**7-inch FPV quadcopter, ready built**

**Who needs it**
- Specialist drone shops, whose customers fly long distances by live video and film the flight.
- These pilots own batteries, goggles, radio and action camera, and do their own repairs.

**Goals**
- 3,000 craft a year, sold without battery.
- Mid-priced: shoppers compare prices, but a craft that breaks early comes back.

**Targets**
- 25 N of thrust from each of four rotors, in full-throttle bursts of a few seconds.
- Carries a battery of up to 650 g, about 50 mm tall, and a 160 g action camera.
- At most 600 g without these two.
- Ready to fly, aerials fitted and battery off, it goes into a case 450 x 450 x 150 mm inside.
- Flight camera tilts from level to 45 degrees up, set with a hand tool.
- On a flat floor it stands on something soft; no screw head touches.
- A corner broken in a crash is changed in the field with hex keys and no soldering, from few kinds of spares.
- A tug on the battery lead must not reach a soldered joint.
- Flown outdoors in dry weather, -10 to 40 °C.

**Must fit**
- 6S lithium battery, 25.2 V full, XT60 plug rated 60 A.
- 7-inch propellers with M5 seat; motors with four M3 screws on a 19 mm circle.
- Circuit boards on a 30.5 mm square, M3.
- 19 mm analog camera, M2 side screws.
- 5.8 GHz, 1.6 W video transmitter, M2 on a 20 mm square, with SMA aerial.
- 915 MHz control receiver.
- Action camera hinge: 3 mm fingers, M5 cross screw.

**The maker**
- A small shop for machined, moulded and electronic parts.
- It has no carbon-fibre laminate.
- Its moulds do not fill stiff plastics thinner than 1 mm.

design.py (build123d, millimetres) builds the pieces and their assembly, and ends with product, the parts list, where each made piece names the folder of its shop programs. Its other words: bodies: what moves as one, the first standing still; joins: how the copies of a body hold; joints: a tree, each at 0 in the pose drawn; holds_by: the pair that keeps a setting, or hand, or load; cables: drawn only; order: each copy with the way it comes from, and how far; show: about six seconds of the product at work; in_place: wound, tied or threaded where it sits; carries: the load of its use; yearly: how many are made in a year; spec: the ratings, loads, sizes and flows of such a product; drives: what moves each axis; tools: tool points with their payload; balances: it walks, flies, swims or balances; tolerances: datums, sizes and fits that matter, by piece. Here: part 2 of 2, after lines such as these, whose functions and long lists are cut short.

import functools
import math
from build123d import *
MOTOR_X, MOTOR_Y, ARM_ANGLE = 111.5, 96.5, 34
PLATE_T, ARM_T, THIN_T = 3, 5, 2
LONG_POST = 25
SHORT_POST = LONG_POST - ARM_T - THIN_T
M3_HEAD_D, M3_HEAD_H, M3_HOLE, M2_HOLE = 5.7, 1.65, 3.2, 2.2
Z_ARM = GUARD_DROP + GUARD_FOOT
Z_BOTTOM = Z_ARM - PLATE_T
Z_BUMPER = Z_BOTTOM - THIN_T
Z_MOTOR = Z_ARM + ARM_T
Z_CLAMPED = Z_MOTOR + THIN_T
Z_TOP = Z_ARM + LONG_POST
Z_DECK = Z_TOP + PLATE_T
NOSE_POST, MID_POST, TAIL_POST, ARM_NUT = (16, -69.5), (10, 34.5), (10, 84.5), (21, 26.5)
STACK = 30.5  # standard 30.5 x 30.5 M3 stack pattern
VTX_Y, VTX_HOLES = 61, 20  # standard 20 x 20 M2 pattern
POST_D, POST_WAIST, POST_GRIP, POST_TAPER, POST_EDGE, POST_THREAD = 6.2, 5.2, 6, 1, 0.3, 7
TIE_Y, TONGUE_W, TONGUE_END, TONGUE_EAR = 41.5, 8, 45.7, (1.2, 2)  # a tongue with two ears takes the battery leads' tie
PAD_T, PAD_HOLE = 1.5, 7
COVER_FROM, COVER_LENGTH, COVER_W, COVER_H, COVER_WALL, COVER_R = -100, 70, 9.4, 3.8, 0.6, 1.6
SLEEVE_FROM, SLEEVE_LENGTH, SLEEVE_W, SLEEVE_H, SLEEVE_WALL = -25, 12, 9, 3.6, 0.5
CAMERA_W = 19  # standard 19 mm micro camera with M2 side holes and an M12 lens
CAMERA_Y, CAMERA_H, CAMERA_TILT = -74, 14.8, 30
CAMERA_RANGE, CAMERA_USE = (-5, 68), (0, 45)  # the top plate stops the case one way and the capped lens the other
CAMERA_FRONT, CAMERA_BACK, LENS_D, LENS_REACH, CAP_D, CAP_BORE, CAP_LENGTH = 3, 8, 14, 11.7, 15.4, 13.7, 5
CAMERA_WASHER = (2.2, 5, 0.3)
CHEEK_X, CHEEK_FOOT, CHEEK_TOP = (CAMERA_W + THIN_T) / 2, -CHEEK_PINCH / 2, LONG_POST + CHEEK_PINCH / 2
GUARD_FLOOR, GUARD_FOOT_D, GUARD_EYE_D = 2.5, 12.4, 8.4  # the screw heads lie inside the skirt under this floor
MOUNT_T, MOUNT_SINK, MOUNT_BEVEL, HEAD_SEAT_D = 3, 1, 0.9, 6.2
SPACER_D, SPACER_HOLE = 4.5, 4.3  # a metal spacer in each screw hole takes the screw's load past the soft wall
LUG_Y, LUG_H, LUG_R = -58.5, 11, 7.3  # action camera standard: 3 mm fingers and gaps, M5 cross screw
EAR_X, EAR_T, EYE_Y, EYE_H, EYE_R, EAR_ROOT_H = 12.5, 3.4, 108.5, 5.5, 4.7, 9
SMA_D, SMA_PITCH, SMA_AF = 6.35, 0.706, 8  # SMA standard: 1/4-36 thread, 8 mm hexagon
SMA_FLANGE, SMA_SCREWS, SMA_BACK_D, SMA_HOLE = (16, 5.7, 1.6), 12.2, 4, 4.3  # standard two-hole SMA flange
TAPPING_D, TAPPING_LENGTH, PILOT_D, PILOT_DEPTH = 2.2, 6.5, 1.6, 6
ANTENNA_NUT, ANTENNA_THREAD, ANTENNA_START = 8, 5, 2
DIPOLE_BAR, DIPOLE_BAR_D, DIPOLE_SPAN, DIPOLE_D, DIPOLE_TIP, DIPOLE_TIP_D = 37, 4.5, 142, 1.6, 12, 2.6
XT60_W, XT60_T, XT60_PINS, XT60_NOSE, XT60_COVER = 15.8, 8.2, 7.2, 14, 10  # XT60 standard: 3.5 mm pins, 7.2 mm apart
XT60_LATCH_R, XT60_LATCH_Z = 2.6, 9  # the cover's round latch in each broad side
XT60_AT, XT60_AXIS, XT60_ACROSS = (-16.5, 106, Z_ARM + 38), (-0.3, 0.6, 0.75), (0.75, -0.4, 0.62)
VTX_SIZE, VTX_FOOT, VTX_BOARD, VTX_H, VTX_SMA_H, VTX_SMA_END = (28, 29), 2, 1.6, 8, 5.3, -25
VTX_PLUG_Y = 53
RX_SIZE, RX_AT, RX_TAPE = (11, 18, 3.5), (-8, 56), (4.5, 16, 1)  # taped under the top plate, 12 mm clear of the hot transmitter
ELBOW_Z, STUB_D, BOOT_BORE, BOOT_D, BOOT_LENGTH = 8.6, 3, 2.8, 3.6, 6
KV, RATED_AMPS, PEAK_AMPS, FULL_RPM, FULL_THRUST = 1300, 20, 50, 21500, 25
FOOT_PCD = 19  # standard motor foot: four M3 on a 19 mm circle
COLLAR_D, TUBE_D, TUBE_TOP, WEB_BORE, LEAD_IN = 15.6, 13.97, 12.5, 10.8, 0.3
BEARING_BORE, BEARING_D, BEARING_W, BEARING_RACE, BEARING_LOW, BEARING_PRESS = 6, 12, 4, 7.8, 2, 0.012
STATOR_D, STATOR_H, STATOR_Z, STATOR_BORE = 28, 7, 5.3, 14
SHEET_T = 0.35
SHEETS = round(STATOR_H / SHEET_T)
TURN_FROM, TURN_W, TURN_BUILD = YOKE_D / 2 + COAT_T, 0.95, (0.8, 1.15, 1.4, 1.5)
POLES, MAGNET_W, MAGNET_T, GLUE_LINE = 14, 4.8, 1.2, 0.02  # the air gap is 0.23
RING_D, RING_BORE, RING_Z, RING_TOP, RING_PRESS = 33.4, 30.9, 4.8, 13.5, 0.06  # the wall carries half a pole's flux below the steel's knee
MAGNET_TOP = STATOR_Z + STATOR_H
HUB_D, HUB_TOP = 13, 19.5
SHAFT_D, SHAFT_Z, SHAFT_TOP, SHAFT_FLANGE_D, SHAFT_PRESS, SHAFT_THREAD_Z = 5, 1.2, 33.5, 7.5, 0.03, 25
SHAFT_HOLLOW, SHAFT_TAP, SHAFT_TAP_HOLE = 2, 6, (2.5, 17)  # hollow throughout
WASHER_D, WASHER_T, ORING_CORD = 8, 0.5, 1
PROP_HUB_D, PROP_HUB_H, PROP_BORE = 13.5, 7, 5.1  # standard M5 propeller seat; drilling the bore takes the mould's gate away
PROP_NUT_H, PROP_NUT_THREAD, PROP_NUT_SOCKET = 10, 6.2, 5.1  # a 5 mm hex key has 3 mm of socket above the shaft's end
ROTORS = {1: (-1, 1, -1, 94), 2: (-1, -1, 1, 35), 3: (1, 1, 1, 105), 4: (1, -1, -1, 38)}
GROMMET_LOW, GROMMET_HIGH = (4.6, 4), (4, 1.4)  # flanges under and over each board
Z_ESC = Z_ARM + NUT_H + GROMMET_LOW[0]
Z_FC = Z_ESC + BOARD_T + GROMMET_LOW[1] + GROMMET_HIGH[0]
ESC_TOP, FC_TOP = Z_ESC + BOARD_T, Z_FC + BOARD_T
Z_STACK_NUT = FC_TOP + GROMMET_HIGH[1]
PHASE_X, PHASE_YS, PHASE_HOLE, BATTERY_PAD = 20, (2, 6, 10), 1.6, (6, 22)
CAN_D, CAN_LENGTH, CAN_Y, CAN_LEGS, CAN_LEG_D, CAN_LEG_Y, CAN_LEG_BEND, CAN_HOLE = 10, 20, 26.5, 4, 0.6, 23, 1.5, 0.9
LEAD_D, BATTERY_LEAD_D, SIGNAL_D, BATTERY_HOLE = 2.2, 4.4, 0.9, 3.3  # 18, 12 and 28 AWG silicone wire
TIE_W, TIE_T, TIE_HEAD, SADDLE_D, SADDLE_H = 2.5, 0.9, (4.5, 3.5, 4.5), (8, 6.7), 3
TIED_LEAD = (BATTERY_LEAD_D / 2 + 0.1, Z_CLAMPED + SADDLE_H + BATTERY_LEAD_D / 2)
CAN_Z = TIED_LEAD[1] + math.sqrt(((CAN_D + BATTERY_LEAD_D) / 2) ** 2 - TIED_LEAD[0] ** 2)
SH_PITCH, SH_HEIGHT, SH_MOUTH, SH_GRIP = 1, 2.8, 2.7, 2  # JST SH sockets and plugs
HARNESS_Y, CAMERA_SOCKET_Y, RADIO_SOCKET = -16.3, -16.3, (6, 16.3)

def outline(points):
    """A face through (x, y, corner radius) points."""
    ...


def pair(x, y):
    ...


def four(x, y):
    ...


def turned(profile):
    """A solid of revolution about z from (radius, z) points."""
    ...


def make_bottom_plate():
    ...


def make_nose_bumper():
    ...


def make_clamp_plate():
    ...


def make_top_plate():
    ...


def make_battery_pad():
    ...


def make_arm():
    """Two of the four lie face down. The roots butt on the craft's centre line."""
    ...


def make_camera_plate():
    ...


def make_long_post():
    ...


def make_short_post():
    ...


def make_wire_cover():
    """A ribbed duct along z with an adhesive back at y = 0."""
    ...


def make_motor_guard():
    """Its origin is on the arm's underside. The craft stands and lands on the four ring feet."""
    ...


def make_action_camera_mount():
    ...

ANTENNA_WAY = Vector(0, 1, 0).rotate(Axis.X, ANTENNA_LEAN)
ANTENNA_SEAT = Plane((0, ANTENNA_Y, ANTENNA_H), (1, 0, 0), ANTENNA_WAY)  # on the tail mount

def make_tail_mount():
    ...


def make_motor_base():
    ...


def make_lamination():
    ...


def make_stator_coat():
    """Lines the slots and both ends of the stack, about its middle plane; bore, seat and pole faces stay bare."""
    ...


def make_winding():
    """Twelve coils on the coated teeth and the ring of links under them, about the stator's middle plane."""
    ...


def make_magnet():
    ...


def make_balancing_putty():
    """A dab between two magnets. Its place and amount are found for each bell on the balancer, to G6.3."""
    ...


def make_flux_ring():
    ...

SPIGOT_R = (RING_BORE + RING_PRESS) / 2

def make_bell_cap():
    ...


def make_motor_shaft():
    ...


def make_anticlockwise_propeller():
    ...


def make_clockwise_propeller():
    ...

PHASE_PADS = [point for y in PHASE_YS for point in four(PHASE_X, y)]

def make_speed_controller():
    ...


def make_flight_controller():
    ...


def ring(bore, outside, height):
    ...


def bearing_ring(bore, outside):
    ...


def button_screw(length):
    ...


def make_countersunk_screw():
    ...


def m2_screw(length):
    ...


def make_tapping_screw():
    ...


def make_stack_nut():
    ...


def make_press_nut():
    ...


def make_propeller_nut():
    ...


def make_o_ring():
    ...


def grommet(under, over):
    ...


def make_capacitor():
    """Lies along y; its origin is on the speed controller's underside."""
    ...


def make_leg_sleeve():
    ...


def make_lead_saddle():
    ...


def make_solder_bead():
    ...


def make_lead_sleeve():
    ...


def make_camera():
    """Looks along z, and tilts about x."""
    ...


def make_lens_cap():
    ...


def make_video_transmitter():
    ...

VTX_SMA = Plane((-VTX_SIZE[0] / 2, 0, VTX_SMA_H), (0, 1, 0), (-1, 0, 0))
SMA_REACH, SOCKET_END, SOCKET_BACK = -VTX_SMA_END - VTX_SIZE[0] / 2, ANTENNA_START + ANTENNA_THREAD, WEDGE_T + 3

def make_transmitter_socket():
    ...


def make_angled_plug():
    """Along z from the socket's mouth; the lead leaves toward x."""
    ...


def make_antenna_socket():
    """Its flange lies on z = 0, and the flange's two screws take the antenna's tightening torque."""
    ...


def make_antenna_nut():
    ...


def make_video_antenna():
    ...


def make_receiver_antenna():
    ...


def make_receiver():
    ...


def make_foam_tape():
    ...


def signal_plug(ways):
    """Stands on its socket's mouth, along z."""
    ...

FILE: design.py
def make_cable_tie():
    """Round the clamp plate's tongue, both battery leads and the capacitor, about the capacitor's axis."""
    def loop(grow):
        with BuildSketch() as sketch:
            Circle(CAN_D / 2 + grow)
            with Locations(*pair(TIED_LEAD[0], TIED_LEAD[1] - CAN_Z)):
                Circle(BATTERY_LEAD_D / 2 + grow)
            with Locations((0, Z_MOTOR + THIN_T / 2 - CAN_Z)):
                Rectangle(TONGUE_W + 2 * grow, THIN_T + 2 * grow)
            make_hull()
        return sketch.sketch
    with BuildPart() as part:
        extrude(loop(TIE_T), TIE_W / 2, both=True)
        with Locations((0, Z_MOTOR - CAN_Z - TIE_HEAD[1] / 2)):
            Box(*TIE_HEAD)
        extrude(loop(0), TIE_HEAD[2], both=True, mode=Mode.SUBTRACT)
    return part.part


def xt60_outline(inset):
    w, t = XT60_W / 2 - inset, XT60_T / 2 - inset
    return outline([(-w, -t, 0.5), (w - 2.5, -t, 0.5), (w, 2.5 - t, 0.5), (w, t - 2.5, 0.5), (w - 2.5, t, 0.5), (-w, t, 0.5)])


def make_battery_plug():
    with BuildPart() as part:
        extrude(Plane.XY.offset(XT60_COVER) * xt60_outline(0), XT60_NOSE)
        extrude(Plane.XY.offset(XT60_COVER) * xt60_outline(-0.4), 1.2)
        with Locations((0, 0, XT60_LATCH_Z)):
            Cylinder(XT60_LATCH_R, 2 * XT60_T, rotation=(90, 0, 0), mode=Mode.SUBTRACT)
        extrude(Plane.XY.offset(XT60_COVER + XT60_NOSE) * xt60_outline(0.9), -8, mode=Mode.SUBTRACT)
        with GridLocations(XT60_PINS, 0, 2, 1):
            Hole(3.5 / 2)
    return part.part


def make_plug_pin():
    return turned([(0, XT60_COVER - 4), (1.75, XT60_COVER - 4), (1.75, XT60_COVER + XT60_NOSE - 2), (1.2, XT60_COVER + XT60_NOSE - 1), (0, XT60_COVER + XT60_NOSE - 1)])


def make_plug_cover():
    with BuildPart() as part:
        extrude(Plane.XY.offset(XT60_COVER) * xt60_outline(0.2), -XT60_COVER, taper=2)
        with Locations((0, 0, XT60_LATCH_Z)):
            Cylinder(XT60_LATCH_R, XT60_T - 0.4, rotation=(90, 0, 0))
        with GridLocations(XT60_PINS, 0, 2, 1):
            Hole(4.6 / 2)
    return part.part


# ---- Places

def arm_place(n, z=Z_MOTOR):
    """On rotor n's axis, with x outward along its arm."""
    sx, sy = ROTORS[n][:2]
    angle = math.degrees(math.atan2(sy * math.sin(math.radians(ARM_ANGLE)), sx * math.cos(math.radians(ARM_ANGLE))))
    return Pos(sx * MOTOR_X, sy * MOTOR_Y, z) * Rot(0, 0, angle)


def rotor_place(n):
    sx, sy, _, angle = ROTORS[n]
    return Pos(sx * MOTOR_X, sy * MOTOR_Y, Z_MOTOR) * Rot(0, 0, angle)


def above(points, z):
    return [Pos(x, y, z) for x, y in points]


def below(points, z):
    return [Pos(x, y, z) * Rot(180, 0, 0) for x, y in points]


def facing(x, y, z, way):
    """With its z along the craft, forward (-1) or aft (1)."""
    return Pos(x, y, z) * Rot(-90 * way, 0, 0)


STACK_HOLES = four(STACK / 2, STACK / 2)
FOOT_HOLES = four(FOOT_PCD / 8 ** 0.5, FOOT_PCD / 8 ** 0.5)
VTX_SCREWS = [(x, VTX_Y + y) for x, y in four(VTX_HOLES / 2, VTX_HOLES / 2)]
CAMERA_PIVOT = (0, CAMERA_Y, Z_ARM + CAMERA_H)
CAMERA_PLACE = Pos(CAMERA_PIVOT) * Rot(90 - CAMERA_TILT, 0, 0)
CAMERA_SIDES = [CAMERA_PLACE * Rot(0, angle, 0) * Pos(0, 0, CAMERA_W / 2 + THIN_T) for angle in (90, -90)]
ANTENNA_PLACE = Pos(0, 0, Z_ARM) * ANTENNA_SEAT.location
SOCKET_PLACE = Pos(0, VTX_Y, Z_ARM) * VTX_SMA.location
PLUG_PLACE = SOCKET_PLACE * Pos(0, 0, SMA_REACH) * Rot(0, 0, -30)
Z_RECEIVER = Z_TOP - RX_TAPE[2] - RX_SIZE[2]
MOUNT_SCREWS = pair(*NOSE_POST) + pair(MID_POST[0], -MID_POST[1])
SH_AXIS = SH_HEIGHT / 2 + 0.1
HARNESS_PLUGS = [facing(0, HARNESS_Y - SH_MOUTH, z, -1) for z in (ESC_TOP + SH_AXIS, Z_FC - SH_AXIS)]
CAMERA_PLUGS = [facing(0, CAMERA_SOCKET_Y - SH_MOUTH, FC_TOP + SH_AXIS, -1), CAMERA_PLACE * Pos(0, 5.5, -CAMERA_BACK) * Rot(180, 0, 0)]
VTX_PLUG, RX_PLUG = (facing(x, y + SH_MOUTH, FC_TOP + SH_AXIS, 1) for x, y in pair(*RADIO_SOCKET))
VTX_PLUGS = [VTX_PLUG, Plane((VTX_SIZE[0] / 2, VTX_PLUG_Y, Z_ARM + VTX_SMA_H), (0, 1, 0), (1, 0, 0)).location]
RX_PADS = facing(RX_AT[0], RX_AT[1] - RX_SIZE[1] / 2 + SH_GRIP, Z_RECEIVER + RX_SIZE[2] / 2, -1)
XT60_PLACE = Plane(XT60_AT, Vector(XT60_AXIS).cross(Vector(XT60_ACROSS)).cross(Vector(XT60_AXIS)), XT60_AXIS).location

if __name__ == "__main__":
    arm, clamp, cheek, long_post, short_post = make_arm(), make_clamp_plate(), make_camera_plate(), make_long_post(), make_short_post()
    guard, cover, sleeve = make_motor_guard(), make_wire_cover(), make_lead_sleeve()
    base, sheet, coat, winding = make_motor_base(), make_lamination(), make_stator_coat(), make_winding()
    magnet, putty, bead, leg_sleeve, tapping_screw = make_magnet(), make_balancing_putty(), make_solder_bead(), make_leg_sleeve(), make_tapping_screw()
    flux_ring, cap, shaft = make_flux_ring(), make_bell_cap(), make_motor_shaft()
    inner_ring, outer_ring = bearing_ring(BEARING_BORE, BEARING_RACE), bearing_ring(BEARING_RACE + 0.2, BEARING_D)
    o_ring, washer, propeller_nut = make_o_ring(), ring(M3_HOLE, WASHER_D, WASHER_T), make_propeller_nut()
    propeller = {1: make_anticlockwise_propeller(), -1: make_clockwise_propeller()}
    m3 = {length: button_screw(length) for length in (5, 8, 10, 12, 16, 25)}
    sunk, m2_short, m2_long, camera_washer = make_countersunk_screw(), m2_screw(5), m2_screw(6), ring(*CAMERA_WASHER)
    press_nut, stack_nut, low_grommet, high_grommet, pin = make_press_nut(), make_stack_nut(), grommet(*GROMMET_LOW), grommet(*GROMMET_HIGH), make_plug_pin()
    guard_spacer, spacer = ring(M3_HOLE, SPACER_D, GUARD_FLOOR), ring(M3_HOLE, SPACER_D, MOUNT_T - MOUNT_SINK)
    plug = {ways: signal_plug(ways) for ways in (3, 4, 5, 8)}
    bearing_places = [arm_place(n, Z_MOTOR + z) for n in ROTORS for z in (BEARING_LOW, TUBE_TOP - BEARING_W)]
    assembly = Compound(children=[
        Pos(0, 0, Z_BOTTOM) * make_bottom_plate(),  # Bottom plate-1
        Pos(0, 0, Z_BUMPER) * make_nose_bumper(),  # Nose bumper-1
        *[(arm_place(n, Z_ARM) if sx == sy else arm_place(n) * Rot(180, 0, 0)) * arm for n, (sx, sy, *_) in ROTORS.items()],  # Arm
        *[Pos(0, 0, Z_MOTOR) * Rot(0, 0, angle) * clamp for angle in (0, 180)],  # Clamp plate
        *[place * press_nut for place in above(four(*ARM_NUT), Z_CLAMPED)],  # Press nut
        *[place * m3[12] for place in below(four(*ARM_NUT), Z_BOTTOM)],  # Arm screw
        *[place * short_post for place in above(four(*MID_POST), Z_CLAMPED)],  # Short post
        *[place * m3[16] for place in below(four(*MID_POST), Z_BOTTOM)],  # Post screw
        *[place * long_post for place in above(pair(*NOSE_POST) + pair(*TAIL_POST), Z_ARM)],  # Long post
        *[place * m3[10] for place in below(pair(*NOSE_POST), Z_BUMPER)],  # Nose screw
        *[place * m3[8] for place in below(pair(*TAIL_POST), Z_BOTTOM)],  # Tail screw
        Pos(0, 0, Z_TOP) * make_top_plate(),  # Top plate-1
        *[place * sunk for place in above(pair(*MID_POST) + pair(*TAIL_POST), Z_DECK)],  # Top screw
        Pos(0, 0, Z_DECK) * make_battery_pad(),  # Battery pad-1
        Pos(0, 0, Z_DECK) * make_action_camera_mount(),  # Action camera mount-1
        *[place * m3[10] for place in above(MOUNT_SCREWS, Z_DECK + MOUNT_T - MOUNT_SINK)],  # Mount screw
        Pos(0, 0, Z_ARM) * make_tail_mount(),  # Tail mount-1
        *[arm_place(n, Z_ARM) * guard for n in ROTORS],  # Motor guard
        *[arm_place(n) * place * guard_spacer for n in ROTORS for place in below(FOOT_HOLES, -ARM_T)],  # Guard spacer
        *[place * spacer for place in above(MOUNT_SCREWS, Z_DECK)],  # Spacer
        *[arm_place(n) * Pos(COVER_FROM, 0, 0) * Plane.YZ.location * cover for n in ROTORS],  # Wire cover
        *[arm_place(n) * Pos(SLEEVE_FROM, 0, 0) * sleeve for n in ROTORS],  # Lead sleeve
        *[arm_place(n) * base for n in ROTORS],  # Motor base
        *[arm_place(n) * place * m3[10] for n in ROTORS for place in below(FOOT_HOLES, -GUARD_FLOOR - ARM_T)],  # Motor screw
        *[arm_place(n, Z_MOTOR + STATOR_Z + k * SHEET_T) * sheet for n in ROTORS for k in range(SHEETS)],  # Lamination
        *[arm_place(n, Z_MOTOR + STATOR_Z + STATOR_H / 2) * coat for n in ROTORS],  # Stator coat
        *[arm_place(n, Z_MOTOR + STATOR_Z + STATOR_H / 2) * winding for n in ROTORS],  # Winding
        *[place * outer_ring for place in bearing_places],  # Bearing outer ring
        *[place * inner_ring for place in bearing_places],  # Bearing inner ring
        *[rotor_place(n) * shaft for n in ROTORS],  # Motor shaft
        *[rotor_place(n) * cap for n in ROTORS],  # Bell cap
        *[rotor_place(n) * flux_ring for n in ROTORS],  # Flux ring
        *[rotor_place(n) * Pos(0, 0, STATOR_Z) * Rot(0, 0, k * 360 / POLES) * magnet for n in ROTORS for k in range(POLES)],  # Magnet
        *[rotor_place(n) * Pos(0, 0, STATOR_Z) * Rot(0, 0, 180 / POLES) * putty for n in ROTORS],  # Balancing putty
        *[rotor_place(n) * Pos(0, 0, (SHAFT_Z + BEARING_LOW) / 2) * o_ring for n in ROTORS],  # Shaft O-ring
        *[rotor_place(n) * Pos(0, 0, SHAFT_Z - WASHER_T) * washer for n in ROTORS],  # Shaft washer
        *[rotor_place(n) * Pos(0, 0, SHAFT_Z - WASHER_T) * Rot(180, 0, 0) * m3[5] for n in ROTORS],  # Shaft screw
        *[rotor_place(n) * Pos(0, 0, HUB_TOP) * propeller[-1] for n in ROTORS if ROTORS[n][2] < 0],  # Clockwise propeller
        *[rotor_place(n) * Pos(0, 0, HUB_TOP) * propeller[1] for n in ROTORS if ROTORS[n][2] > 0],  # Anticlockwise propeller
        *[rotor_place(n) * Pos(0, 0, HUB_TOP + PROP_HUB_H) * propeller_nut for n in ROTORS],  # Propeller nut
        *[place * m3[25] for place in below(STACK_HOLES, Z_BOTTOM)],  # Stack screw
        *[place * stack_nut for place in above(STACK_HOLES, Z_ARM) + above(STACK_HOLES, Z_STACK_NUT)],  # Stack nut
        Pos(0, 0, Z_ESC) * make_speed_controller(),  # Speed controller-1
        *[place * low_grommet for place in above(STACK_HOLES, Z_ESC)],  # Lower grommet
        Pos(0, 0, Z_ESC) * make_capacitor(),  # Capacitor-1
        *[place * leg_sleeve for place in above(pair(CAN_LEGS / 2, CAN_LEG_Y), ESC_TOP)],  # Leg sleeve
        *[place * bead for place in above(PHASE_PADS, ESC_TOP)],  # Solder bead
        Pos(0, TIE_Y, Z_CLAMPED) * Rot(180, 0, 0) * make_lead_saddle(),  # Lead saddle-1
        Pos(0, TIE_Y, CAN_Z) * Rot(90, 0, 0) * make_cable_tie(),  # Cable tie-1
        Pos(0, 0, Z_FC) * make_flight_controller(),  # Flight controller-1
        *[place * high_grommet for place in above(STACK_HOLES, Z_FC)],  # Upper grommet
        *[Pos(x - THIN_T / 2, 0, Z_ARM) * Plane.YZ.location * cheek for x in (CHEEK_X, -CHEEK_X)],  # Camera plate
        CAMERA_PLACE * make_camera(),  # Camera-1
        CAMERA_PLACE * make_lens_cap(),  # Lens cap-1
        *[place * camera_washer for place in CAMERA_SIDES],  # Camera washer
        *[place * Pos(0, 0, CAMERA_WASHER[2]) * m2_short for place in CAMERA_SIDES],  # Camera screw
        Pos(0, VTX_Y, Z_ARM) * make_video_transmitter(),  # Video transmitter-1
        SOCKET_PLACE * make_transmitter_socket(),  # Transmitter socket-1
        *[place * m2_long for place in below(VTX_SCREWS, Z_BOTTOM)],  # Transmitter screw
        PLUG_PLACE * make_angled_plug(),  # Angled plug-1
        PLUG_PLACE * Pos(SMA_D / 2, 0, ELBOW_Z) * Rot(0, 90, 0) * ring(BOOT_BORE, BOOT_D, BOOT_LENGTH),  # Plug boot-1
        ANTENNA_PLACE * make_antenna_socket(),  # Antenna socket-1
        *[ANTENNA_PLACE * place * tapping_screw for place in above(pair(SMA_SCREWS / 2, 0), SMA_FLANGE[2])],  # Flange screw
        ANTENNA_PLACE * Pos(0, 0, ANTENNA_START) * make_antenna_nut(),  # Antenna nut-1
        ANTENNA_PLACE * make_video_antenna(),  # Video antenna-1
        Pos(RX_AT[0] - 1, RX_AT[1], Z_TOP - RX_TAPE[2]) * make_foam_tape(),  # Foam tape-1
        Pos(*RX_AT, Z_RECEIVER) * make_receiver(),  # Receiver-1
        Pos(0, EYE_Y, Z_ARM + EYE_H) * Rot(0, 90, 0) * make_receiver_antenna(),  # Receiver antenna-1
        *[place * plug[8] for place in HARNESS_PLUGS],  # Harness plug
        *[place * plug[3] for place in CAMERA_PLUGS],  # Camera plug
        *[place * plug[4] for place in VTX_PLUGS],  # Radio plug
        RX_PLUG * plug[5],  # Receiver plug-1
        XT60_PLACE * make_battery_plug(),  # Battery plug-1
        XT60_PLACE * make_plug_cover(),  # Plug cover-1
        *[XT60_PLACE * Pos(x, 0, 0) * pin for x in (-XT60_PINS / 2, XT60_PINS / 2)],  # Plug pin
    ])

# ---- Product

CARBON, ANODISED, RED, BLACK_STEEL, GOLD = "#26272a plastic", "#26272a anodised aluminium", "#e0232e plastic", "blackened steel", "brass"
BEARING, VTX, ANTENNA, XT60 = "ball bearing MR126ZZ 6x12x4", "video transmitter 5.8 GHz 1.6 W, 9 V 6 W, SMA", "RHCP antenna 5.8 GHz, 150 mm, SMA", "XT60H battery plug 60 A"
TORQUE_PER_AMP = 60 / (2 * math.pi * KV)


def made(name, material, finish, **more):
    return {name: {"folder": name.lower().replace(" ", "_"), "material": material, "finish": finish, **more}}


def thread(male, d, pitch, start, end):
    return {"male": male, "d": d, "pitch": pitch, "from": start, "to": end}


def post_threads(length):
    return [thread(False, 3, 0.5, [0, 0, 0], [0, 0, POST_THREAD]), thread(False, 3, 0.5, [0, 0, length], [0, 0, length - POST_THREAD])]


def copies(name, count, group=1):
    """The names of the group-th run of count copies."""
    return [f"{name}-{(group - 1) * count + k + 1}" for k in range(count)]


def propeller_of(n):
    hand = ROTORS[n][2]
    return f"{'Anticlockwise' if hand > 0 else 'Clockwise'} propeller-{sum(ROTORS[k][2] == hand for k in ROTORS if k <= n)}"


def put(names, way=(0, 0, 1), travel=30):
    return {"put": [names] if isinstance(names, str) else names, "from": list(way), "travel": travel}


def cable(d, finish, points, start=None, end=None, last_body="frame"):
    """A cable through points, each heading from the one before to the one after."""
    points = [Vector(p) for p in points]
    ways = [(b - p).normalized() + (p - a).normalized() for a, p, b in zip(points, points[1:], points[2:])]
    ways = [Vector(start) if start else points[1] - points[0], *ways, Vector(end) if end else points[-1] - points[-2]]
    bodies = ["frame"] * (len(points) - 1) + [last_body]
    return {"d": d, "finish": finish, "through": [[body, list(p), list(way.normalized())] for body, p, way in zip(bodies, points, ways)]}


def at(place, x=0, y=0, z=0):
    return (place * Pos(x, y, z)).position


def raised(*points):
    return [(x, y, Z_ARM + z) for x, y, z in points]


WIRE = {"red": "#ee2f24 plastic", "black": "black rubber", "yellow": "#f0c419 plastic", "green": "#2fb38a plastic", "white": "white plastic"}
UNDER, FORE, AFT, OUT, LOOK = (0, 0, -1), (0, -1, 0), (0, 1, 0), list(ANTENNA_WAY), Vector(0, -1, 0).rotate(Axis.X, -CAMERA_TILT)
# Ways of the leads, with bends of about three diameters and heights above the bottom plate
MOTOR_WAYS = {-1: raised((18.9, 31.8, 9.7), (8.9, 23.4, 13), (8.5, 16.6, 13.7), (11.6, 12.2, 13)),
              0: raised((17.3, 33.4, 10.3), (9.4, 26, 14.9), (6.8, 16.1, 15.3), (13.5, 8.4, 13.5)),
              1: raised((15.3, 34.3, 9.4), (10.8, 25.1, 10), (8.2, 14.1, 11.5), (13, 6.1, 12.3))}
BATTERY_WAYS = {-1: raised((-3, 62, 14), (-0.6, 77.6, 22), (-3.5, 89.9, 24.8), (-17, 104.6, 33.3)),
                1: raised((2.6, 62, 13.7), (4, 78.6, 20.9), (1.4, 88.4, 27), (-9.4, 99.2, 34.2))}
LOOM_BEND = 4.4
HARNESS_WAY = [(0, -22, ESC_TOP + SH_AXIS), (0, -31.5, ESC_TOP - 2), (0, -31.5, Z_FC + 2), (0, -22, Z_FC - SH_AXIS)]
CAMERA_WAY = [(0, -32, FC_TOP + SH_AXIS), *raised((0, -41, 9.5), (0, -48, 9.5))]
VTX_WAY = [at(VTX_PLUG, z=4.8), *raised((16, 30, 19.5), (17.5, 39, 14), (20.5, 45, 9)), at(VTX_PLUGS[1], z=6.6)]
RX_WAY = [at(RX_PLUG, z=4.8), *raised((-16.5, 30, 19.5), (-16.5, 37.5, 21)), at(RX_PADS, z=5)]
VIDEO_COAX = [at(PLUG_PLACE, SMA_D, 0, ELBOW_Z), at(PLUG_PLACE, SMA_D / 2 + BOOT_LENGTH, 0, ELBOW_Z), at(PLUG_PLACE, 2 * SMA_D, 0, ELBOW_Z - 0.9),
              *raised((-27.5, 76.5, 13.5), (-18, 77.5, 12.5), (-8, 77.5, 10.5), (-1.5, 81, 9.5)), at(ANTENNA_PLACE, 0, 0, -SOCKET_BACK)]

RADIO_COAX = [(RX_AT[0], RX_AT[1] + RX_SIZE[1] / 2, Z_RECEIVER + 1),
              *raised((-8, 70, 18.5), (-5, 71.5, 13), (3, 69.5, 10.5), (12, 67, 11.5), (17.5, 71, 12.5), (13, 76, 11.5), (4, 78.5, 6.5), (0, 85, 3), (0, 97, 3.5)),
              (0, EYE_Y - DIPOLE_BAR_D / 2, Z_ARM + EYE_H)]


def motor_lead(n, k):
    """Lead k (-1, 0, 1) of motor n: through sleeve and cover, over the clamp plate, round the grommet to its pad."""
    sx, sy = ROTORS[n][:2]
    w = k * (LEAD_D + 0.1)
    along = [(u, w, COVER_H / 2) for u in (-TURN_FROM - 1.5, SLEEVE_FROM, COVER_FROM + 2, COVER_FROM - 2)]
    points = [tuple(at(arm_place(3), *p)) for p in along] + MOTOR_WAYS[k] + [(PHASE_X, PHASE_YS[1 - k], ESC_TOP + LEAD_D / 2)]
    return cable(LEAD_D, WIRE["black"], [(sx * x, sy * y, z) for x, y, z in points])


def battery_lead(side, colour):
    """Its stripped end is bent down through the plated hole; the tie holds it under the capacitor."""
    points = [(side * BATTERY_PAD[0], BATTERY_PAD[1], ESC_TOP + BATTERY_LEAD_D / 2), (side * 3, 32, TIED_LEAD[1]), (side * TIED_LEAD[0], TIE_Y, TIED_LEAD[1]),
              *BATTERY_WAYS[side], *(at(XT60_PLACE, side * XT60_PINS / 2, 0, z) for z in (0, XT60_COVER - 4))]
    return cable(BATTERY_LEAD_D, WIRE[colour], points, end=XT60_AXIS)


def loom(colours, plug, way, last, turns=0, last_body="frame"):
    """Signal wires from a plug round the corners of a way to the last place, side by side or twisted; None is an empty way of the plug.

    A moving end gets the last stretch free."""
    ends, moves = [at(place, z=SH_GRIP) for place in (plug, last)], last_body != "frame"
    start, end = at(plug, z=1) - at(plug), at(last) - at(last, z=1)
    path = FilletPolyline(ends[0], *way, *([] if moves else ends[1:]), radius=LOOM_BEND).wire()
    steps, flat, across, last_across = round(path.length / (2.5 * SH_PITCH)), [], Vector(1, 0, 0), at(last, 1) - at(last)
    for t in (k / steps for k in range(steps + 1)):
        across = (across - (path % t) * across.dot(path % t)).normalized()
        flat.append((t, across))
    twist = 360 * turns + (0 if moves else math.degrees(math.atan2(across.cross(last_across).dot(path % 1), across.dot(last_across))))
    rows = [(path @ t, across.rotate(Axis((0, 0, 0), path % t), twist * t * t * (3 - 2 * t))) for t, across in flat]
    rows += [(ends[1], last_across)] if moves else []
    return [cable(SIGNAL_D, WIRE[colour], [p + across * (k - (len(colours) - 1) / 2) * SH_PITCH for p, across in rows], start, end, last_body)
            for k, colour in enumerate(colours) if colour]


def motor_steps(n):
    """A tube anvil backs the upper bearing's inner ring through the empty lower seat while the shaft goes in.

    The lower bearing follows, under a punch that bears on both of its rings."""
    bearings = [[f"Bearing outer ring-{k}", f"Bearing inner ring-{k}"] for k in (2 * n - 1, 2 * n)]
    sheets = copies("Lamination", SHEETS, n)
    return [{"group": f"bell {n}", "steps": [{"put": [f"Bell cap-{n}"]}, put(f"Motor shaft-{n}", UNDER), put(f"Flux ring-{n}", UNDER),
                                             put(copies("Magnet", POLES, n), UNDER), put(f"Balancing putty-{n}", UNDER)]},
            {"group": f"stator {n}", "steps": [{"put": sheets[:1]}, *[put(name, travel=12) for name in sheets[1:]],
                                               {"put": [f"Stator coat-{n}"], "in_place": "poured"}, {"put": [f"Winding-{n}"], "in_place": "wound"}]},
            {"group": f"motor {n}", "steps": [{"put": [f"Motor base-{n}"]}, put(bearings[1]), put(f"@stator {n}"), put(f"@bell {n}"), put(bearings[0], UNDER),
                                              put(f"Shaft O-ring-{n}", UNDER), put(f"Shaft washer-{n}", UNDER), put(f"Shaft screw-{n}", UNDER)]}]


product = {
    "name": "7-inch FPV racing quadcopter",
    "yearly": 3000,
    "pieces": {
        **made("Bottom plate", "aluminium 7075-T6", ANODISED),
        **made("Top plate", "phenolic laminate", CARBON),
        **made("Clamp plate", "aluminium 6061-T6", ANODISED),
        **made("Nose bumper", "phenolic laminate", CARBON),
        **made("Camera plate", "phenolic laminate", CARBON),
        **made("Arm", "aluminium 7075-T6", ANODISED),
        **made("Long post", "aluminium 6061-T6", "aluminium", threads=post_threads(LONG_POST)),
        **made("Short post", "aluminium 6061-T6", "aluminium", threads=post_threads(SHORT_POST)),
        **made("Battery pad", "rubber CR", "#38393b plastic"),
        **made("Wire cover", "PVC", "#454547 plastic"),
        **made("Motor guard", "TPU", RED),
        **made("Action camera mount", "TPU", RED),
        **made("Tail mount", "TPU", RED),
        **made("Motor base", "aluminium 7075-T6", "aluminium"),
        **made("Lamination", "electrical steel M270-35A", "steel"),
        **made("Bell cap", "aluminium 7075-T6", "nickel"),
        **made("Flux ring", "mild steel S235", "nickel"),
        **made("Motor shaft", "stainless steel 420", "stainless steel",
               threads=[thread(True, SHAFT_D, 0.8, [0, 0, SHAFT_TOP], [0, 0, SHAFT_THREAD_Z]), thread(False, 3, 0.5, [0, 0, SHAFT_Z], [0, 0, SHAFT_Z + SHAFT_TAP])]),
        **made("Clockwise propeller", "PC", "#2c2d30 clear plastic"),
        **made("Anticlockwise propeller", "PC", "#2c2d30 clear plastic"),
        **made("Speed controller", "FR4", "black plastic"),
        **made("Flight controller", "FR4", "black plastic"),
        "Winding": {"bought": "enamelled copper magnet wire 0.7 mm, three-phase motor winding 25 V 50 A", "material": "copper", "finish": "copper", "grams": 8},
        "Stator coat": {"bought": "insulating epoxy resin coat, to 180 C", "material": "resin", "finish": "#3f8f3a plastic", "grams": 0.4},
        "Balancing putty": {"bought": "two-part epoxy resin balancing putty", "material": "resin", "finish": "#2f62c4 plastic", "grams": 0.01},
        "Magnet": {"bought": f"arc magnet N52H {STATOR_H} x {MAGNET_W} x {MAGNET_T}", "finish": "nickel", "grams": 0.3},
        "Bearing outer ring": {"bought": BEARING, "finish": "steel", "grams": 1.2},
        "Bearing inner ring": {"bought": BEARING, "finish": "steel", "grams": 0.5},
        "Shaft O-ring": {"bought": "ORING 6x1"},
        "Shaft washer": {"bought": "brass washer 3.2 x 8 x 0.5", "material": "brass C260", "finish": "brass", "grams": 0.2},
        "Shaft screw": {"bought": "ISO7380 M3x5"},
        "Propeller nut": {"bought": "tall flanged propeller lock nut M5, nylon pellet in the thread, 5 mm hex socket", "finish": BLACK_STEEL, "grams": 2.3,
                          "threads": [thread(False, SHAFT_D, 0.8, [0, 0, 0], [0, 0, PROP_NUT_THREAD])]},
        "Press nut": {"bought": "CLINCH M3", "finish": BLACK_STEEL},
        "Arm screw": {"bought": "ISO7380 M3x12", "finish": BLACK_STEEL},
        "Post screw": {"bought": "ISO7380 M3x16", "finish": BLACK_STEEL},
        "Nose screw": {"bought": "ISO7380 M3x10", "finish": BLACK_STEEL},
        "Tail screw": {"bought": "ISO7380 M3x8", "finish": BLACK_STEEL},
        "Top screw": {"bought": "ISO10642 M3x8", "finish": BLACK_STEEL},
        "Mount screw": {"bought": "ISO7380 M3x10", "finish": "stainless steel"},
        "Motor screw": {"bought": "ISO7380 M3x10", "finish": BLACK_STEEL},
        "Stack screw": {"bought": "ISO7380 M3x25", "finish": BLACK_STEEL},
        "Stack nut": {"bought": "ISO4032 M3", "finish": BLACK_STEEL},
        "Camera screw": {"bought": "ISO7045 M2x5", "finish": "stainless steel"},
        "Camera washer": {"bought": "NYLON M2", "finish": "black plastic"},
        "Flange screw": {"bought": f"TAPPING {TAPPING_D}x{TAPPING_LENGTH}", "finish": "stainless steel"},
        "Transmitter screw": {"bought": "ISO7045 M2x6", "finish": BLACK_STEEL},
        "Lower grommet": {"bought": "silicone damping grommet M3 x 10.2", "material": "silicone", "finish": "#f2d522 plastic", "grams": 0.25},
        "Upper grommet": {"bought": "silicone damping grommet M3 x 7", "material": "silicone", "finish": "#f2d522 plastic", "grams": 0.15},
        "Spacer": {"bought": "aluminium spacer M3, 4.5 x 2", "material": "aluminium 6061-T6", "finish": "aluminium", "grams": 0.04},
        "Guard spacer": {"bought": "aluminium spacer M3, 4.5 x 2.5", "material": "aluminium 6061-T6", "finish": "aluminium", "grams": 0.05},
        "Lead saddle": {"bought": "FOOT 8x3", "finish": "black rubber"},
        "Leg sleeve": {"bought": "silicone sleeving 0.6 x 1.2", "material": "silicone", "finish": "black rubber", "grams": 0.01},
        "Solder bead": {"bought": "lead-free solder SAC305", "finish": "tin", "grams": 0.07},
        "Cable tie": {"bought": "cable tie 2.5 mm", "material": "PA6", "finish": "black plastic", "grams": 0.15},
        "Foam tape": {"bought": "double-sided acrylic foam tape 1 mm, to 120 C", "material": "foam", "finish": "grey plastic", "grams": 0.1},
        "Plug boot": {"bought": "heat-shrink sleeve 4 mm", "material": "rubber", "finish": "black rubber", "grams": 0.03},
        **{name: {"bought": f"JST SH plug, {ways} ways, 1 A", "finish": "white plastic", "grams": 0.02 * ways}
           for name, ways in (("Harness plug", 8), ("Camera plug", 3), ("Radio plug", 4), ("Receiver plug", 5))},
        "Lead sleeve": {"bought": "heat-shrink sleeve 6 mm", "material": "rubber", "finish": "black rubber", "grams": 0.1},
        "Capacitor": {"bought": "low-ESR electrolytic capacitor 1000 uF 35 V, 10 x 20", "finish": "#b9b23a plastic", "grams": 2.6},
        "Camera": {"bought": "analog FPV camera 19 mm, 5 V 0.6 W", "finish": "black plastic", "grams": 8,
                   "threads": [thread(False, 2, 0.4, [s * CAMERA_W / 2, 0, 0], [s * (CAMERA_W / 2 - 4), 0, 0]) for s in (1, -1)]},
        "Lens cap": {"bought": "push-on lens cap 14 mm", "material": "TPE", "finish": "#3a3b3e plastic", "grams": 0.3},
        "Video transmitter": {"bought": VTX, "finish": "aluminium", "grams": 12,
                              "threads": [thread(False, 2, 0.4, [x, y - VTX_Y, 0], [x, y - VTX_Y, 2 * VTX_FOOT]) for x, y in VTX_SCREWS]},
        "Transmitter socket": {"bought": VTX, "finish": GOLD, "grams": 2, "threads": [thread(True, SMA_D, SMA_PITCH, [0, 0, SMA_REACH], [0, 0, 3])]},
        "Angled plug": {"bought": "right-angle SMA plug", "finish": GOLD, "grams": 3.5, "threads": [thread(False, SMA_D, SMA_PITCH, [0, 0, -ANTENNA_THREAD], [0, 0, 0])]},
        "Antenna socket": {"bought": "SMA socket with two-hole flange", "finish": GOLD, "grams": 2.5,
                           "threads": [thread(True, SMA_D, SMA_PITCH, [0, 0, SOCKET_END], [0, 0, SMA_FLANGE[2]])]},
        "Antenna nut": {"bought": ANTENNA, "finish": GOLD, "grams": 2, "threads": [thread(False, SMA_D, SMA_PITCH, [0, 0, 0], [0, 0, ANTENNA_THREAD])]},
        "Video antenna": {"bought": ANTENNA, "finish": "black plastic", "grams": 7},
        "Receiver": {"bought": "sleeved radio receiver 915 MHz, 5 V 0.5 W", "finish": "black plastic", "grams": 1},
        "Receiver antenna": {"bought": "T dipole antenna 915 MHz", "finish": "black plastic", "grams": 3},
        "Battery plug": {"bought": XT60, "finish": "#f7d325 plastic", "grams": 1.2},
        "Plug cover": {"bought": XT60, "finish": "#66686b plastic", "grams": 0.7},
        "Plug pin": {"bought": XT60, "finish": GOLD, "grams": 1},
    },
    "bodies": {
        "frame": ["Bottom plate-1"],
        **{f"rotor {n}": [f"{name}-{n}" for name in ("Motor shaft", "Bell cap", "Flux ring", "Balancing putty", "Shaft O-ring", "Shaft washer", "Shaft screw", "Propeller nut")]
           + copies("Magnet", POLES, n) + copies("Bearing inner ring", 2, n) + [propeller_of(n)] for n in ROTORS},
        "camera": ["Camera-1", "Lens cap-1", *copies("Camera screw", 2), *copies("Camera washer", 2), "Camera plug-2"],
    },
    "joins": [
        # The sheets are baked together by their bonding varnish on a keyed mandrel; the stack is coated and wound, and then glued on the base
        *[[f"Lamination-{k}", f"Lamination-{k + 1}", "glue"] for k in range(1, len(ROTORS) * SHEETS) if k % SHEETS],
        *[[f"Stator coat-{n}", f"Lamination-{n * SHEETS}", "glue"] for n in ROTORS],
        *[[f"Winding-{n}", f"Stator coat-{n}", "tie"] for n in ROTORS],
        *[[name, f"Motor base-{n}", "glue"] for n in ROTORS for name in copies("Lamination", SHEETS, n)],
        # The outer rings go in with retaining compound; the inner ones are a push fit, so that a bell comes off
        *[[name, f"Motor base-{n}", "press"] for n in ROTORS for name in copies("Bearing outer ring", 2, n)],
        *[[name, f"Motor shaft-{n}", "press"] for n in ROTORS for name in copies("Bearing inner ring", 2, n)],
        *[[f"Motor shaft-{n}", f"Bell cap-{n}", "press"] for n in ROTORS],
        *[[f"Flux ring-{n}", f"Bell cap-{n}", "press"] for n in ROTORS],  # tighter when hot; the magnets key it between the fingers
        *[[f"Balancing putty-{n}", f"Flux ring-{n}", "glue"] for n in ROTORS],
        *[[name, f"Flux ring-{n}", "glue"] for n in ROTORS for name in copies("Magnet", POLES, n)],  # north and south in turn
        *[[name, f"Clamp plate-{k}", "press"] for k in (1, 2) for name in copies("Press nut", 2, k)],
        *[[f"Wire cover-{n}", f"Arm-{n}", "glue"] for n in ROTORS],
        ["Battery pad-1", "Top plate-1", "glue"],
        ["Capacitor-1", "Speed controller-1", "solder"],
        *[[name, "Speed controller-1", "solder"] for name in copies("Solder bead", len(PHASE_PADS))],
        ["Lead saddle-1", "Clamp plate-1", "glue"],
        *[["Cable tie-1", name, "tie"] for name in ("Clamp plate-1", "Capacitor-1")],
        *[["Foam tape-1", name, "glue"] for name in ("Receiver-1", "Top plate-1")],
        *[[name, f"Motor guard-{n}", "press"] for n in ROTORS for name in copies("Guard spacer", 4, n)],
        *[[name, "Action camera mount-1", "press"] for name in copies("Spacer", 4)],
        ["Plug boot-1", "Angled plug-1", "press"],
        *[["Tail mount-1", name, "press"] for name in (*copies("Long post", 2, 2), "Receiver antenna-1")],
        ["Lens cap-1", "Camera-1", "press"],  # pushed on for transport, and pulled off to fly
        # Medium thread lock, which a key undoes
        *[[f"Shaft screw-{n}", f"Motor shaft-{n}", "glue"] for n in ROTORS],
        *[[name, f"Motor base-{n}", "glue"] for n in ROTORS for name in copies("Motor screw", 4, n)],
        *[[screw_name, nut_name, "glue"] for screw_name, nut_name in zip(copies("Arm screw", 4) + copies("Stack screw", 4), copies("Press nut", 4) + copies("Stack nut", 4, 2))],
        *[[name, "Camera-1", "glue"] for name in copies("Camera screw", 2)],
    ],
    "joints": [
        *[{"name": f"rotor {n}", "type": "hinge", "on": "frame", "moves": f"rotor {n}", "at": list(at(rotor_place(n), z=STATOR_Z)), "axis": [0, 0, 1]} for n in ROTORS],
        {"name": "camera tilt", "type": "hinge", "on": "frame", "moves": "camera", "at": list(CAMERA_PIVOT), "axis": [-1, 0, 0],
         "range": [angle - CAMERA_TILT for angle in CAMERA_RANGE], "holds_by": ["Camera screw-1", "Camera plate-1"]},
    ],
    "drives": [{"joint": f"rotor {n}", "by": [f"Winding-{n}", f"Flux ring-{n}"], "rated": round(RATED_AMPS * TORQUE_PER_AMP, 3),
                "peak": round(PEAK_AMPS * TORQUE_PER_AMP, 3), "speed": FULL_RPM * 6} for n in ROTORS],
    # The battery, its straps and the action camera are the pilot's, and count as loads
    "tools": [{"on": "Battery pad-1", "at": [0, 0, Z_DECK + PAD_T], "payload_kg": 0.65},
              {"on": "Action camera mount-1", "at": [0, LUG_Y, Z_DECK + LUG_H], "payload_kg": 0.16}],
    "balances": True,
    # Rails. VBAT: 6S pack, 22.2 V (25.2 V full), XT60 and two 12 AWG leads to the speed controller; 25 A cruising, 4 x 50 A in bursts.
    #   The board carries 4 x 20 A without end. A bridge steps the voltage down, so four motors at rated torque (14,700 rpm) draw 46 A from
    #   the pack. The flight controller reads the shunts, and eases the throttle after 3 s above the plug's 60 A.
    #   10 V 0.15 A and 3.3 V 0.05 A: step-down and regulator on the speed controller, for its gate drivers and processors.
    #   9 V 1 A: step-down on the flight controller, for the video transmitter. 5 V 1 A: second step-down, for camera and receiver.
    #   3.3 V 0.3 A: regulator on the flight controller, for processor, gyro, barometer, log memory and overlay chip.
    # Motors 1 to 4: one three-phase bridge each on the speed controller, by three 18 AWG leads; back-EMF gives position, the bridge brakes.
    # Harness, 8 wires: ground, VBAT behind a 2 A fuse, four motor commands, current signal, telemetry.
    # Camera, 3 wires: 5 V, ground, video. Transmitter, 4 wires: 9 V, ground, video, control.
    # Receiver, 4 wires: 5 V, ground, serial pair, in a plug of five ways that cannot enter the 9 V socket.
    # Start: the flight controller keeps all four bridges off until it has seen the arm switch off, and then on with the throttle at zero.
    # Stop: the radio's arm switch or a lost link, through the receiver, cuts all four bridges; pulling the XT60 isolates. The propellers have no guards.
    # The motors' path has no fuse, whose blowing would drop the craft; the flight controller watches the pack's voltage and current.
    "cables": [
        *[motor_lead(n, k) for n in ROTORS for k in (-1, 0, 1)],
        battery_lead(-1, "red"), battery_lead(1, "black"),
        *loom(["black", "red", "white", "white", "white", "white", "yellow", "green"], HARNESS_PLUGS[0], HARNESS_WAY, HARNESS_PLUGS[1]),
        *loom(["red", "black", "yellow"], CAMERA_PLUGS[0], CAMERA_WAY, CAMERA_PLUGS[1], 1, "camera"),
        *loom(["red", "black", "yellow", "green"], VTX_PLUG, VTX_WAY, VTX_PLUGS[1]),
        *loom(["red", "black", None, "white", "yellow"], RX_PLUG, RX_WAY, RX_PADS),
        cable(1.6, "#d9c9b8 plastic", VIDEO_COAX, end=OUT),
        cable(1.1, WIRE["black"], RADIO_COAX),
    ],
    "order": [
        *[step for n in ROTORS for step in motor_steps(n)],
        *[{"group": f"clamp {k}", "steps": [{"put": [f"Clamp plate-{k}"]}, put(copies("Press nut", 2, k))]} for k in (1, 2)],
        *[{"group": f"guard {n}", "steps": [{"put": [f"Motor guard-{n}"]}, put(copies("Guard spacer", 4, n))]} for n in ROTORS],
        {"group": "mount", "steps": [{"put": ["Action camera mount-1"]}, put(copies("Spacer", 4), UNDER)]},
        {"group": "capacitor", "steps": [{"put": ["Capacitor-1"]}, put(copies("Leg sleeve", 2), UNDER)]},
        {"group": "top", "steps": [{"put": ["Top plate-1"]}, put("Foam tape-1", UNDER), put("Receiver-1", UNDER)]},
        {"group": "speed controller", "steps": [{"put": ["Speed controller-1"]}, put(copies("Lower grommet", 4)), put("@capacitor")]},
        {"group": "flight controller", "steps": [{"put": ["Flight controller-1"]}, put(copies("Upper grommet", 4), UNDER)]},
        {"group": "camera", "steps": [{"put": ["Camera-1"]}, put("Lens cap-1", LOOK),
                                      put("Camera plate-1", (1, 0, 0)), put("Camera washer-1", (1, 0, 0)), put("Camera screw-1", (1, 0, 0)),
                                      put("Camera plate-2", (-1, 0, 0)), put("Camera washer-2", (-1, 0, 0)), put("Camera screw-2", (-1, 0, 0)),
                                      put("Camera plug-2", -LOOK, 5)]},
        {"group": "transmitter", "steps": [{"put": ["Video transmitter-1", "Transmitter socket-1"]}, put("Angled plug-1", (-1, 0, 0)),
                                           put("Plug boot-1", at(PLUG_PLACE, 1) - at(PLUG_PLACE)), put("Radio plug-2", (1, 0, 0), 5)]},
        {"group": "tail", "steps": [{"put": ["Tail mount-1"]}, put("Antenna socket-1", OUT), put(copies("Flange screw", 2), OUT),
                                    put(["Antenna nut-1", "Video antenna-1"], OUT), put("Receiver antenna-1", (1, 0, 0), DIPOLE_SPAN)]},
        {"put": ["Bottom plate-1"]},
        put(copies("Stack screw", 4), UNDER), put(copies("Stack nut", 4)),
        *[put(f"Arm-{n}") for n in ROTORS], put(["@clamp 1"]), put(["@clamp 2"]),
        put(copies("Arm screw", 4), UNDER), put(copies("Post screw", 4), UNDER), put(copies("Short post", 4)),
        put("Nose bumper-1", UNDER), put(copies("Nose screw", 2) + copies("Tail screw", 2), UNDER), put(copies("Long post", 4)),
        *[put(f"@guard {n}", UNDER) for n in ROTORS], *[put(f"@motor {n}") for n in ROTORS], put(copies("Motor screw", 16), UNDER),
        *[put(f"Lead sleeve-{n}", at(arm_place(n), -1) - at(arm_place(n))) for n in ROTORS], put(copies("Wire cover", 4)),
        put("Lead saddle-1"), put("@speed controller"), put(copies("Solder bead", len(PHASE_PADS))),
        {"put": ["Cable tie-1"], "in_place": "tied"}, put("@flight controller"), put(copies("Stack nut", 4, 2)),
        put([*copies("Harness plug", 2), "Camera plug-1"], FORE, 5), put(["Radio plug-1", "Receiver plug-1"], AFT, 3),
        put("@transmitter"), put(copies("Transmitter screw", 4), UNDER),
        put("@tail"), put("@camera"), put("@top"), put(copies("Top screw", 4)), put("@mount"), put(copies("Mount screw", 4)), put("Battery pad-1"),
        put(["Battery plug-1", "Plug cover-1", *copies("Plug pin", 2)], XT60_AXIS),
        put([propeller_of(n) for n in ROTORS]), put(copies("Propeller nut", 4)),
    ],
    "show": [
        {"move": {"camera tilt": CAMERA_USE[0] - CAMERA_TILT}, "seconds": 0.7},
        {"move": {"camera tilt": CAMERA_USE[1] - CAMERA_TILT}, "seconds": 0.8},
        {"move": {"camera tilt": 0, **{f"rotor {n}": 360 * ROTORS[n][2] for n in ROTORS}}, "seconds": 1.5},
        {"move": {f"rotor {n}": 3240 * ROTORS[n][2] for n in ROTORS}, "seconds": 3, "steady": True},
    ],
    # The ring's seat is finish turned, and stays tight in the cold; the bore is gauged before plating
    "tolerances": {"Bell cap": {"features": [{"at": [SPIGOT_R, 0, (MAGNET_TOP + RING_TOP) / 2], "size": "h7"}]},
                   "Flux ring": {"features": [{"at": [RING_BORE / 2, 0, MAGNET_TOP], "size": "H7"}]}},
    "carries": [{"on": ["Battery pad-1"], "newtons": 6.4}, {"on": ["Action camera mount-1"], "newtons": 1.6}],
    "spec": {"grams": 455, "volts": 25.2,
             "mates": [["Arm-1", f"PCD {FOOT_PCD}"], ["Bottom plate-1", f"holes {STACK}"], ["Motor shaft-1", "M5"]],
             "loads": [{"on": "Motor base-1", "newtons": FULL_THRUST, "way": [0, 0, 1]}]},
}
